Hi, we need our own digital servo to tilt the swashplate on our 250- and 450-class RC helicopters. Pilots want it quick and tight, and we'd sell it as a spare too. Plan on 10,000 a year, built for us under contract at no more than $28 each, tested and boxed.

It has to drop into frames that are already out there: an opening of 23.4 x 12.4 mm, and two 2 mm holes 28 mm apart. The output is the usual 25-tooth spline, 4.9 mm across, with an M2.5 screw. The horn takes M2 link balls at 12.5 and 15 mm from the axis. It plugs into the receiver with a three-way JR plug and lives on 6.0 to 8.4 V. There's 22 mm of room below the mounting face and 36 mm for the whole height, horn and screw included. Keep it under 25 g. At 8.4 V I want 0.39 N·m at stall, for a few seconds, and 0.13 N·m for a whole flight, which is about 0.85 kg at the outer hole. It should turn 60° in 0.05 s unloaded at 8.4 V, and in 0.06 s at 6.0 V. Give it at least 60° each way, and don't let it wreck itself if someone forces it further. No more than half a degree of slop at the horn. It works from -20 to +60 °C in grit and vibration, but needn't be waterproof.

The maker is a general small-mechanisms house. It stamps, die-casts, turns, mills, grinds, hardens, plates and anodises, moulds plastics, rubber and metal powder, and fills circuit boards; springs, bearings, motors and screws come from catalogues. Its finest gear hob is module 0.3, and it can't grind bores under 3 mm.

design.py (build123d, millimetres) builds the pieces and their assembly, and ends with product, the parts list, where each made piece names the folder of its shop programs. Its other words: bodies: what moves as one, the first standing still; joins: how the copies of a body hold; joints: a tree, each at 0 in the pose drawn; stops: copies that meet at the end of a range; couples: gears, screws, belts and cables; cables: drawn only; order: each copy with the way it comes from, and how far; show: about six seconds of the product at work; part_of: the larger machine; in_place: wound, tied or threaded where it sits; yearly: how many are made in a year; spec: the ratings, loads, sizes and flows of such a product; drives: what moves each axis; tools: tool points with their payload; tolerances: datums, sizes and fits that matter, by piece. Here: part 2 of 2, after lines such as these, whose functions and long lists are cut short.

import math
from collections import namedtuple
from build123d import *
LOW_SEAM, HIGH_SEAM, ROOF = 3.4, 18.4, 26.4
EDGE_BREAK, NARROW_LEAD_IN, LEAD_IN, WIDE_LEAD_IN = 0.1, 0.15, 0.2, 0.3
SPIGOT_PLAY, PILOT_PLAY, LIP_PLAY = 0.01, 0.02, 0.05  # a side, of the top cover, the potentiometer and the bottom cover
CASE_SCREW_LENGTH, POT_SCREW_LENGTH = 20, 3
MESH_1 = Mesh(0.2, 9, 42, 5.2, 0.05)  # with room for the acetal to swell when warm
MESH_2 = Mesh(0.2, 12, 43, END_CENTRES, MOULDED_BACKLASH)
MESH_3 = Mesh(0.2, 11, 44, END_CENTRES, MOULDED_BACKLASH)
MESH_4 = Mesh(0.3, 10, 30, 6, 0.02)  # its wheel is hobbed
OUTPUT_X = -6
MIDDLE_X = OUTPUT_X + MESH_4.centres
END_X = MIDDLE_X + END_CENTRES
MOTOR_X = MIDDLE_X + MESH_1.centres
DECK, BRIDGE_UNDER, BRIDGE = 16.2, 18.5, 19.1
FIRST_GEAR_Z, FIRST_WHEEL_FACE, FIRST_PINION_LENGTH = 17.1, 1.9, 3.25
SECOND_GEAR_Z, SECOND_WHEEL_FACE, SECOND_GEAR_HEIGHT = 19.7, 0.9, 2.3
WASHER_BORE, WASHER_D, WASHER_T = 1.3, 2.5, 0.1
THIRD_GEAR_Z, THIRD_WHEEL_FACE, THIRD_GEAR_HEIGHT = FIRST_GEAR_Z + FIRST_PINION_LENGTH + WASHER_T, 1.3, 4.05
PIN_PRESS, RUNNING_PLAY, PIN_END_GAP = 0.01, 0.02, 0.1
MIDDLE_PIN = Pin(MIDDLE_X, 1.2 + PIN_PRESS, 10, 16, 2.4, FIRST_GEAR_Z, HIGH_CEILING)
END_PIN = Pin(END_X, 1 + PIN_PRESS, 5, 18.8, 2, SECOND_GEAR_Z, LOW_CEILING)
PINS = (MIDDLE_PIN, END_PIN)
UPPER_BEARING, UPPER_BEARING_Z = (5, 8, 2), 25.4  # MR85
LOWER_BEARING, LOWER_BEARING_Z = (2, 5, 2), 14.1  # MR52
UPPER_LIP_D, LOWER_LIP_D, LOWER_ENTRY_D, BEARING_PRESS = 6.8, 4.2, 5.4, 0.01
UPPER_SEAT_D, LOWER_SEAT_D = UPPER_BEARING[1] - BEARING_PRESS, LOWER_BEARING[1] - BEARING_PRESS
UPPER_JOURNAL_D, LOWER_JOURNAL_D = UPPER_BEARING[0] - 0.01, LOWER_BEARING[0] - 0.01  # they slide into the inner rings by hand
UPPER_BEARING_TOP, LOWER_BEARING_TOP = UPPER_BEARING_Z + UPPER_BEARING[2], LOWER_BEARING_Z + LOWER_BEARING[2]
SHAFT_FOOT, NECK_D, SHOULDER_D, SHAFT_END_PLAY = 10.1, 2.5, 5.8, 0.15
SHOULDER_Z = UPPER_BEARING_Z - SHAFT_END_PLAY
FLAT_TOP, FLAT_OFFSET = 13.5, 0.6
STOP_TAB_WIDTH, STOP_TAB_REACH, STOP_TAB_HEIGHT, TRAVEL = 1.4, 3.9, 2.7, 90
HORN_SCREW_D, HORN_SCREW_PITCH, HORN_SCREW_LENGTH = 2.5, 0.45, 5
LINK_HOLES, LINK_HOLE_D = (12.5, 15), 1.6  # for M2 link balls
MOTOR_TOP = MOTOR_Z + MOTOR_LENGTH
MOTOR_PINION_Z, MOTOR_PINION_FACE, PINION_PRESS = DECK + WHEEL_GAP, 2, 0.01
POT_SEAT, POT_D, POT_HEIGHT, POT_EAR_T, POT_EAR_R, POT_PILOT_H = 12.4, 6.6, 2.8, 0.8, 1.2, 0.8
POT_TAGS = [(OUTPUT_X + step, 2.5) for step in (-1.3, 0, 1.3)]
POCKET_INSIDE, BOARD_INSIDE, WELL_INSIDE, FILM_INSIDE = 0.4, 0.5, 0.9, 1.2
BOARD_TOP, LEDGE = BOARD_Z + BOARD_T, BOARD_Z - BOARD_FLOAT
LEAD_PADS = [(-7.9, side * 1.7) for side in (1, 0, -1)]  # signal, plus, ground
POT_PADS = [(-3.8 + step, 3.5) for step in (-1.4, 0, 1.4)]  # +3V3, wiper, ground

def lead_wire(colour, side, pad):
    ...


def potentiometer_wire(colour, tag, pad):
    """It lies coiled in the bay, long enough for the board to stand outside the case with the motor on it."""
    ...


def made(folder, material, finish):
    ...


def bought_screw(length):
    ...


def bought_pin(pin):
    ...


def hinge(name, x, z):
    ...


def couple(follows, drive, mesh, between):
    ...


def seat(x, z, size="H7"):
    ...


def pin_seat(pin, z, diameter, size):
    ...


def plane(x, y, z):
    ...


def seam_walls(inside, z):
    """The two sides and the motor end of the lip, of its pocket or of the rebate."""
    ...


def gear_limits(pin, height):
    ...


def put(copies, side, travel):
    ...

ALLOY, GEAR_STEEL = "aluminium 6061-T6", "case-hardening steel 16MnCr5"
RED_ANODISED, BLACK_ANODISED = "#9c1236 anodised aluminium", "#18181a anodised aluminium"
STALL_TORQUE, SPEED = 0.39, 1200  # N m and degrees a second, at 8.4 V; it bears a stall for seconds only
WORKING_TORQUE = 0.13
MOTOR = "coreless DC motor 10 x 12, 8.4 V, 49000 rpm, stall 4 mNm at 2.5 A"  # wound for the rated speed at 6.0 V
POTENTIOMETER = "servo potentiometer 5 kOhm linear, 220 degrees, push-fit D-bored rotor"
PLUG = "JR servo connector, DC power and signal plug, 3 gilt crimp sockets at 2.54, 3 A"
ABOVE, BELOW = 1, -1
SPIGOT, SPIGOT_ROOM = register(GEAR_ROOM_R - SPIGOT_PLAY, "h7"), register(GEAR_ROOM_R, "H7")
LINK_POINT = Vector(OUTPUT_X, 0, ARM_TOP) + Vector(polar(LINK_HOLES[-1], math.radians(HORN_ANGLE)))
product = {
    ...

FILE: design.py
    "pieces": {
        "Middle case": made("middle_case", ALLOY, RED_ANODISED),
        "Top cover": made("top_cover", ALLOY, BLACK_ANODISED),
        "Bottom cover": made("bottom_cover", ALLOY, BLACK_ANODISED),
        "Motor pinion": made("motor_pinion", "brass C360", "brass"),
        "First pinion": made("first_pinion", GEAR_STEEL, "steel"),
        "First wheel": made("first_wheel", "acetal (POM)", "white plastic"),
        "Second gear": made("second_gear", GEAR_STEEL, "steel"),
        "Third gear": made("third_gear", GEAR_STEEL, "steel"),
        "Output gear": made("output_gear", GEAR_STEEL, "steel"),
        "Horn": made("horn", "PA6-GF30", "#2b2b2d plastic"),
        "Grommet": made("grommet", "rubber NBR", "black rubber"),
        "Control board": made("control_board", "FR4", "green plastic"),
        "Insulating film": made("insulating_film", "PET", "clear"),
        "Motor insulator": made("motor_insulator", "PET", "clear"),
        "Motor": {"bought": MOTOR, "material": "steel", "finish": "steel", "grams": 3.8},
        "Motor rotor": {"bought": MOTOR, "material": "copper", "finish": "copper", "grams": 0.7},
        "Potentiometer": {"bought": POTENTIOMETER, "material": "PBT-GF30", "finish": "black plastic", "grams": 0.3},
        "Potentiometer rotor": {"bought": POTENTIOMETER, "material": "acetal (POM)", "finish": "white plastic", "grams": 0.05},
        "Upper bearing outer": {"bought": "ball bearing MR85, 5 x 8 x 2", "material": "bearing steel 100Cr6", "finish": "steel", "grams": 0.18},
        "Upper bearing inner": {"bought": "ball bearing MR85, 5 x 8 x 2", "material": "bearing steel 100Cr6", "finish": "steel", "grams": 0.09},
        "Lower bearing outer": {"bought": "ball bearing MR52, 2 x 5 x 2", "material": "bearing steel 100Cr6", "finish": "steel", "grams": 0.1},
        "Lower bearing inner": {"bought": "ball bearing MR52, 2 x 5 x 2", "material": "bearing steel 100Cr6", "finish": "steel", "grams": 0.04},
        "Middle pin": bought_pin(MIDDLE_PIN),
        "End pin": bought_pin(END_PIN),
        "Thrust washer": {"bought": f"nylon shim washer {WASHER_BORE} x {WASHER_D} x {WASHER_T}", "material": "PA6", "finish": "white plastic"},
        "Case screw": bought_screw(CASE_SCREW_LENGTH),
        "Potentiometer screw": bought_screw(POT_SCREW_LENGTH),
        "Horn screw": {"bought": "low button head socket screw M2.5x5, thread lock patch", "material": "bolt steel 23MnB4", "finish": "blackened steel",
                       "threads": [{"male": True, "d": HORN_SCREW_D, "pitch": HORN_SCREW_PITCH, "from": [0, 0, 0], "to": [0, 0, -HORN_SCREW_LENGTH]}]},
        "Plug housing": {"bought": PLUG, "material": "PBT-GF30", "finish": "black plastic", "grams": 0.2},
        "Plug contact": {"bought": PLUG, "material": "phosphor bronze", "finish": "gold", "grams": 0.05},
    },
    "bodies": {
        "case": ["Middle case-1"],
        "output": ["Output gear-1", "Horn-1", "Horn screw-1", "Upper bearing inner-1", "Lower bearing inner-1", "Potentiometer rotor-1"],
        "third gear": ["Third gear-1", "Thrust washer-1"],  # the washer floats between the first gear and the third
        "second gear": ["Second gear-1"],
        "first gear": ["First pinion-1", "First wheel-1"],
        "motor rotor": ["Motor rotor-1", "Motor pinion-1"],
    },
    "joins": [
        ["Motor-1", "Middle case-1", "glue"],
        ["Motor pinion-1", "Motor rotor-1", "press"],  # with retaining compound, as the thin brass bears no more interference
        ["First wheel-1", "First pinion-1", "overmould"],
        ["Middle pin-1", "Middle case-1", "press"],
        ["End pin-1", "Middle case-1", "press"],
        ["Potentiometer rotor-1", "Output gear-1", "press"],
        ["Horn-1", "Output gear-1", "press"],
        # The outer rings have a K7 transition fit, and lie against shoulders
        ["Lower bearing outer-1", "Middle case-1", "press"],
        ["Upper bearing outer-1", "Top cover-1", "press"],
        ["Control board-1", "Motor-1", "solder"],
        ["Motor insulator-1", "Control board-1", "glue"],
        ["Insulating film-1", "Bottom cover-1", "glue"],
    ],
    "joints": [
        {**hinge("output", OUTPUT_X, UPPER_BEARING_Z), "range": [-TRAVEL, TRAVEL]},  # stop to stop; the controller keeps clear of both
        hinge("third gear", MIDDLE_X, THIRD_GEAR_Z),
        hinge("second gear", END_X, SECOND_GEAR_Z),
        hinge("first gear", MIDDLE_X, FIRST_GEAR_Z),
        hinge("motor rotor", MOTOR_X, MOTOR_TOP),
    ],
    "stops": [{"joint": "output", "at": end, "between": ["Output gear-1", "Middle case-1"]} for end in (-TRAVEL, TRAVEL)],
    "couples": [
        couple("third gear", "output", MESH_4, ["Third gear-1", "Output gear-1"]),
        couple("second gear", "third gear", MESH_3, ["Second gear-1", "Third gear-1"]),
        couple("first gear", "second gear", MESH_2, ["First pinion-1", "Second gear-1"]),
        couple("motor rotor", "first gear", MESH_1, ["Motor pinion-1", "First wheel-1"]),
    ],
    "drives": [{"joint": "output", "by": ["Motor-1", "Motor rotor-1"], "rated": WORKING_TORQUE, "peak": STALL_TORQUE, "speed": SPEED, "brake": False}],
    "tools": [{"on": "Horn-1", "at": LINK_POINT, "payload_kg": 0.85}],  # the link's sideways push at the working torque, not a weight
    # Rails: VIN, 6.0 to 8.4 V and 2.5 A at stall, from the receiver through the red and black wires to J1; +3V3, 10 mA, from the regulator U2.
    # Motor: the H-bridge Q1 to Q4 on VIN, through the motor's own tags in J3. Potentiometer: +3V3, wiper and ground, three wires to J2.
    # Command: the white wire, through J1 to the controller U1. There is no brake and no stop button: the drive ends with the supply.
    # Overload: U1 works out the coil's heat from its duty, the wiper's speed and its own temperature sensor, and cuts a stall back to a quarter duty within a second.
    # The grommet grips the lead, which is also glued to the board; that glue, the bared wire ends and the gears' grease are left out
    "cables": [
        *[lead_wire(*wire) for wire in zip(("white", "#c4202e", "black"), (1, 0, -1), LEAD_PADS)],
        *[potentiometer_wire(*wire) for wire in zip(("red", "yellow", "black"), POT_TAGS, POT_PADS)],
    ],
    "order": [
        put(["Middle case-1"], ABOVE, 30),
        put(["Lower bearing outer-1", "Lower bearing inner-1"], ABOVE, 10),
        put(["Middle pin-1", "End pin-1"], ABOVE, 10),
        put(["Potentiometer-1", "Potentiometer rotor-1"], BELOW, 15),
        put(["Potentiometer screw-1", "Potentiometer screw-2"], BELOW, 15),
        # Grommet and plug are on the lead, and all six wires soldered to the board, before the board goes in
        {"group": "motor", "steps": [{"put": ["Motor-1", "Motor rotor-1"]}, put(["Motor pinion-1"], ABOVE, 5)]},
        {"group": "motor and board", "steps": [{"put": ["Control board-1"]}, put(["Motor insulator-1"], ABOVE, 5), put(["@motor"], ABOVE, 5)]},
        # The board's pocket clocks the motor while its glue is wet; the tags are soldered from below once both have seated
        put(["@motor and board"], BELOW, 20),
        {"group": "first gear", "steps": [{"put": ["First pinion-1"]}, {"put": ["First wheel-1"], "in_place": "poured"}]},  # injected round the pinion in its mould
        put(["@first gear"], ABOVE, 10),
        put(["Second gear-1"], ABOVE, 10),
        put(["Thrust washer-1"], ABOVE, 10),
        put(["Third gear-1"], ABOVE, 10),
        put(["Output gear-1"], ABOVE, 18),
        {"group": "top cover", "steps": [{"put": ["Top cover-1"]}, put(["Upper bearing outer-1", "Upper bearing inner-1"], BELOW, 12)]},
        put(["@top cover"], ABOVE, 15),
        put(["Grommet-1"], BELOW, 5),
        {"group": "bottom cover", "steps": [{"put": ["Bottom cover-1"]}, put(["Insulating film-1"], ABOVE, 5)]},
        put(["@bottom cover"], BELOW, 6),
        put([f"Case screw-{k}" for k in (1, 2, 3, 4)], BELOW, 22),
        put(["Horn-1"], ABOVE, 6),
        put(["Horn screw-1"], ABOVE, 8),
        put(["Plug housing-1", "Plug contact-1", "Plug contact-2", "Plug contact-3"], ABOVE, 10),
    ],
    "show": [{"move": {"output": angle}, "seconds": seconds} for angle, seconds in ((60, 0.9), (-60, 1.4), (20, 0.7), (-20, 0.5), (85, 1.2), (-85, 1.3), (0, 0.8))],
    "tolerances": {
        # Spigot and gear room are cut in one clamping with the seats, and are their datums
        "Middle case": {"general": "ISO 2768-fH", "datums": [[0, 5.5, HIGH_SEAM], *[end["at"] for end in SPIGOT]],
                        "features": [*SPIGOT, seat(OUTPUT_X, LOWER_BEARING_Z + 1), seat(MOTOR_X, (MOTOR_TOP + DECK) / 2),
                                     *[pin_seat(pin, (pin.foot + pin.boss_top) / 2, pin.d - PIN_PRESS, [-PIN_PRESS, 0]) for pin in PINS],
                                     *[plane(pin.x, pin.boss_d / 2 - LEAD_IN, pin.boss_top) for pin in PINS],
                                     plane(OUTPUT_X, (LOWER_LIP_D + LOWER_SEAT_D) / 4, LOWER_BEARING_Z),
                                     *seam_walls(LIP_PLAY, LOW_SEAM - LEAD_IN), *seam_walls(POCKET_INSIDE, LOW_SEAM - LEAD_IN)]},
        "Top cover": {"general": "ISO 2768-fH", "datums": [[0, 5.5, HIGH_SEAM], *[end["at"] for end in SPIGOT_ROOM]],
                      "features": [*SPIGOT_ROOM, seat(OUTPUT_X, UPPER_BEARING_Z + 1), *[pin_seat(pin, pin.ceiling + 1, pin.d, "H7") for pin in PINS],
                                   *[plane(pin.x, pin.d, pin.ceiling) for pin in PINS], plane(OUTPUT_X, (UPPER_LIP_D + UPPER_SEAT_D) / 4, UPPER_BEARING_TOP)]},
        "Bottom cover": {"general": "ISO 2768-fH", "features": seam_walls(0, (LEDGE + LOW_SEAM) / 2)},
        "First pinion": gear_limits(MIDDLE_PIN, FIRST_PINION_LENGTH),
        "Second gear": gear_limits(END_PIN, SECOND_GEAR_HEIGHT),
        "Third gear": gear_limits(MIDDLE_PIN, THIRD_GEAR_HEIGHT),
        "Output gear": {"general": "ISO 2768-fH", "datums": [[0, NECK_D / 2 - EDGE_BREAK, LOWER_BEARING_TOP], [0, LOWER_JOURNAL_D / 2, LOWER_BEARING_Z + 1]],
                        "features": [{"at": [FLAT_OFFSET, 0, POT_SEAT], "place": 0.005}, {"at": [0, SHOULDER_D / 2 - LEAD_IN, SHOULDER_Z], "place": 0.05}]},
        "Motor pinion": {"features": [{"at": [0, 0, MOTOR_PINION_FACE / 2], "size": "H6"}]},
    },
    "part_of": "model helicopter",
    "spec": {"grams": 20, "volts": 8.4, "celsius": [-20, 60],
             "loads": [{"joint": "output", "newton_metres": STALL_TORQUE}, {"on": "Horn-1", "newtons": 1000 * STALL_TORQUE / LINK_HOLES[-1], "way": [1, 0, 0], "at": list(LINK_POINT)}]},
}
